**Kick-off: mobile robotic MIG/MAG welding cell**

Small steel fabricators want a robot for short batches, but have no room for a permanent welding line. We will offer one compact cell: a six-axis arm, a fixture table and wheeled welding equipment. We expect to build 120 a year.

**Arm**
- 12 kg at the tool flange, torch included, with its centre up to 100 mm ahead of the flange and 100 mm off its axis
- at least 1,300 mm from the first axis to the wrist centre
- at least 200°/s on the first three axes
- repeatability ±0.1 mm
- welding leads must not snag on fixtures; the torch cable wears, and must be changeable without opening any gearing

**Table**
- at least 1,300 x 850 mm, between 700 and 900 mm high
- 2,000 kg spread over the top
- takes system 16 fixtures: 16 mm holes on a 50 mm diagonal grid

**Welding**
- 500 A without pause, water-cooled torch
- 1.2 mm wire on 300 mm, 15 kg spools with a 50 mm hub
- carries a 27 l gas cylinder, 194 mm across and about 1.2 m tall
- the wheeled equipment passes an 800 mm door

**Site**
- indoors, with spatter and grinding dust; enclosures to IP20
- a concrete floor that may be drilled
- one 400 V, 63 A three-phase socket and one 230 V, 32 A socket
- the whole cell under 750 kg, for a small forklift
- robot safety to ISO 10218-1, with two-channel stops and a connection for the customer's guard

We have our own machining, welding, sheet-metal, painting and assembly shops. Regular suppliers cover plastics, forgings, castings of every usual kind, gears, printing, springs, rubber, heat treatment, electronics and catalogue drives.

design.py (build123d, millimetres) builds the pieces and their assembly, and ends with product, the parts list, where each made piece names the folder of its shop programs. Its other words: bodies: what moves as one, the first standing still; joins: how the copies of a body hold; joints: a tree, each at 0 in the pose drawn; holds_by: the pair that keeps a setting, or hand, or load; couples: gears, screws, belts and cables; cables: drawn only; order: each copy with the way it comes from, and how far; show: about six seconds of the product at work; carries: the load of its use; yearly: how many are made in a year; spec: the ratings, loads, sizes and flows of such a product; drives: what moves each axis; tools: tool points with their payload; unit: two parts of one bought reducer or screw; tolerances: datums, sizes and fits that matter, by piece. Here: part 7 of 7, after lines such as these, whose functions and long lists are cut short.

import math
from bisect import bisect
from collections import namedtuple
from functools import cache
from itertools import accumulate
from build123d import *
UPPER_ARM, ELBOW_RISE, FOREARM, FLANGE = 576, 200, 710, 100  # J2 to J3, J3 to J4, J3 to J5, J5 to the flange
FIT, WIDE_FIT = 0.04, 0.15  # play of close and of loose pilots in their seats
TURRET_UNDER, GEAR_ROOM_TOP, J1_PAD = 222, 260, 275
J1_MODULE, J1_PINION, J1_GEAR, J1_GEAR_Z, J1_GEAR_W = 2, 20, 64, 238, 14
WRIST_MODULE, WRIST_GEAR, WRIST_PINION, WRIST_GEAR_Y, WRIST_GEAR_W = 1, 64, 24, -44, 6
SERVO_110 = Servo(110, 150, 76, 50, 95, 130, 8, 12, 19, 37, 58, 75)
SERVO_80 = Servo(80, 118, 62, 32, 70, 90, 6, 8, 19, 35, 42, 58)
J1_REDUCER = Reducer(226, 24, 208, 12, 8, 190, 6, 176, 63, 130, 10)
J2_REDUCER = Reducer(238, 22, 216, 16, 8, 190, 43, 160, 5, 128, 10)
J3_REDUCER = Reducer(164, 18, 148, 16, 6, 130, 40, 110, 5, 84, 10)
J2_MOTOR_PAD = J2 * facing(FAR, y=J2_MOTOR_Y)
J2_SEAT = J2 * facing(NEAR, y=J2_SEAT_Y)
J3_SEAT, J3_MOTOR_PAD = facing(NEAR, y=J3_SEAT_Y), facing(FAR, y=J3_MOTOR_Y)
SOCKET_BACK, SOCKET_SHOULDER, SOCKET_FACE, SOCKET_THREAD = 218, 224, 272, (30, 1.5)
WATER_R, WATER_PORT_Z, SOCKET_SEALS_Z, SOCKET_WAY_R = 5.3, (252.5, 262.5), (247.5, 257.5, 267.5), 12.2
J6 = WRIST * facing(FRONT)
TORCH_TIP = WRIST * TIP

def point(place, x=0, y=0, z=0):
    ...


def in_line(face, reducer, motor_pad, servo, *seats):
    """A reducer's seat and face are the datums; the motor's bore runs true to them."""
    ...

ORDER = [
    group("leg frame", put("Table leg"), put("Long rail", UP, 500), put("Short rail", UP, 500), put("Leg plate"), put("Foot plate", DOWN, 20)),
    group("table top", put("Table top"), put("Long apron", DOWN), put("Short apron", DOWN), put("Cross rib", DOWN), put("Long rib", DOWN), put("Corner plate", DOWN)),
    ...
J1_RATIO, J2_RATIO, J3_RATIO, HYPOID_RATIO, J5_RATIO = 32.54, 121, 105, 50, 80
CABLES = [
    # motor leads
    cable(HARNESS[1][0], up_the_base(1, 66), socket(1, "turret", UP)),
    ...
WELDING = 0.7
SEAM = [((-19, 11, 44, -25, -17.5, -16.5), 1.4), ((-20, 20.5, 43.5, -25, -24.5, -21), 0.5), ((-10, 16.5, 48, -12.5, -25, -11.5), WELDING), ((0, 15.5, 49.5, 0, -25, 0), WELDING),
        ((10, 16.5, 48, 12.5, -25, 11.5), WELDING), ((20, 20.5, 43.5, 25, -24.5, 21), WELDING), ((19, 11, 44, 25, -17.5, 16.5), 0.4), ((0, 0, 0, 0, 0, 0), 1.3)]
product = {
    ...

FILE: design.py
    "couples": [
        {"follows": "J1 input", "drive": "J1", "ratio": -J1_RATIO, "between": ["J1 reducer sleeve-1", "J1 reducer carrier-1"], "unit": True},
        {"follows": "J1 rotor", "drive": "J1 input", "ratio": -J1_GEAR / J1_PINION, "between": ["J1 pinion-1", "J1 centre gear-1"]},
        {"follows": "J2 rotor", "drive": "J2", "ratio": J2_RATIO, "between": ["J2 reducer input gear-1", "J2 reducer output-1"], "unit": True},
        {"follows": "J3 rotor", "drive": "J3", "ratio": -J3_RATIO, "between": ["J3 reducer input gear-1", "J3 reducer output-1"], "unit": True},
        {"follows": "J4 rotor", "drive": "J4", "ratio": HYPOID_RATIO, "between": ["J4 hypoid pinion-1", "J4 ring gear-1"], "unit": True},
        {"follows": "J5 input", "drive": "J5", "ratio": -J5_RATIO, "between": ["J5 reducer input-1", "J5 reducer output-1"], "unit": True},
        {"follows": "J5 rotor", "drive": "J5 input", "between": ["J5 motor pulley-1", "J5 driven pulley-1"], "belt": "J5 belt-1"},
        {"follows": "J6 pinion", "drive": "J6", "ratio": HYPOID_RATIO, "between": ["J6 hypoid pinion-1", "J6 ring gear-1"], "unit": True},
        {"follows": "J6 shaft", "drive": "J6 pinion", "ratio": -WRIST_PINION / WRIST_GEAR, "between": ["J6 shaft gear-1", "J6 spur pinion-1"]},
        {"follows": "J6 rotor", "drive": "J6 shaft", "between": ["J6 motor pulley-1", "J6 driven pulley-1"], "belt": "J6 belt-1"},
    ],
    "drives": [{"joint": f"J{n}", "by": [f"J{n} motor stator-1", f"J{n} motor rotor-1"], "rated": rated, "peak": peak, "speed": speed, "brake": True, **({"with": "J5"} if n == 6 else {})}
               for n, (rated, peak, speed) in enumerate(((470, 1200, 260), (700, 1900, 240), (280, 850, 260), (40, 120, 430), (34, 74, 450), (18, 45, 700)), 1)],
    "tools": [{"on": "Hollow flange-1", "at": point(J6, z=FLANGE), "payload_kg": 12}],
    # Rails
    #   3 x 400 V, 36 A: from a 63 A socket of the shop to the plug on the welding source's own lead, and its switch; the source feeds the cooler.
    #   230 V, 28 A: from a 32 A socket of the shop to the cabinet's inlet; main switch, breaker and filter; then to the power supply, and through both contactors to the servo drive (325 V link).
    #     The two extension leads from the shop's sockets are left out
    #   24 V, 9 A: power supply to the motion computer, safety board and pendant, and by a lead of its own to the servo drive for six brakes (3 A) and fan; through the contactors' third poles to the feed controller (3.5 A).
    #   3.6 V, 1 mA: two lithium cells on the battery board, changed one at a time, keep the six absolute encoders through the signal connector.
    #   14 to 39 V, 500 A: source, dress pack, feed drive, torch cable, neck, tip; back through the table, its terminal and the work lead.
    #     Drive insulator, feeder frames, plastic spool, torch body, neck nut, neck sleeve and nozzle insulator keep it off the arm.
    #   Earth: from the inlet to the filter and a stud on the cabinet's body, and on to lid, floor and door; through the power trunk to the base's connector plate, and by each motor's lead to its link.
    # Each motor has one hybrid lead (phases, earth, brake, encoder): J1 and J2 2.5 mm2 for 30 A peak, J3 1.5 mm2 for 16 A, J4 0.75 mm2 for 8 A, J5 and J6 0.5 mm2 for 4 A. It parts in the base:
    #   to the power connector and trunk go the phases of J1 to J3 (9 poles of 40 A) and those of J4 to J6, six brakes and their return (16 of 20 poles of 16 A);
    #   to the signal connector and trunk the encoders and the battery (26 of 42 poles). The servo drive switches the brakes and the fan.
    # The safety board has two channels of opposite polarity, so that a short between them blows its fuse. In each lie the stop buttons of pendant and cabinet, and then, as the pendant's key chooses,
    #   the enabling switch or the guard of the site, which is plugged into the lid connector: with that empty the arm moves only while it is taught.
    #   Its force-guided relays hold themselves, and pull in only when the reset button is let go while both they and the contactors have dropped.
    #   Each switches one contactor and one channel of safe torque off; in series they close the source's enable input. The motion computer reads their state.
    # The motion computer reaches the pendant by Ethernet, and by fieldbus the servo drive, the feed controller and the welding source (start, set values, arc established).
    # Feed motor and encoder, gas valve and collision sensor hang on the feed controller by the control lead in the dress pack; the sensor's pair goes on from the feed drive's socket by a keyed plug, and in the torch cable.
    # Water runs from the cooler past the lid's two couplings, through the dress pack, the torch cable and the neck to the tip holder, and back.
    # The leads inside the dress pack and the torch cable, except the sensor's pair, are drawn only where they come out
    "cables": CABLES,
    "carries": [{"on": ["Table top-1"], "newtons": 20000}],
    "order": ORDER,
    "tolerances": {"Turret": in_line(J2_SEAT, J2_REDUCER, J2_MOTOR_PAD, SERVO_110, [(J1_REDUCER.body + FIT) / 2, 0, TURRET_UNDER + 4]), "Elbow housing": in_line(J3_SEAT, J3_REDUCER, J3_MOTOR_PAD, SERVO_80)},
    "show": [{"move": {f"J{n}": a for n, a in enumerate(pose, 1)}, "seconds": seconds, "steady": seconds == WELDING} for pose, seconds in SEAM],
    # The mass is an estimate: arm 175 kg, table and pedestal 285, loaded cart 150, feeder, reel and torch 35.
    "spec": {"grams": 645000, "volts": 400, "ip": 20,
             "flows": [{"of": "argon", "bar": 0.2, "in": point(J6, z=SOCKET_BACK + 2), "out": point(TORCH_TIP, x=6, z=126), "bore": 2},
                       {"of": "water", "bar": 3, "in": point(J6, SOCKET_WAY_R, z=SOCKET_BACK + 2), "out": point(J6, -SOCKET_WAY_R, z=SOCKET_BACK + 2), "bore": 2}]},
}
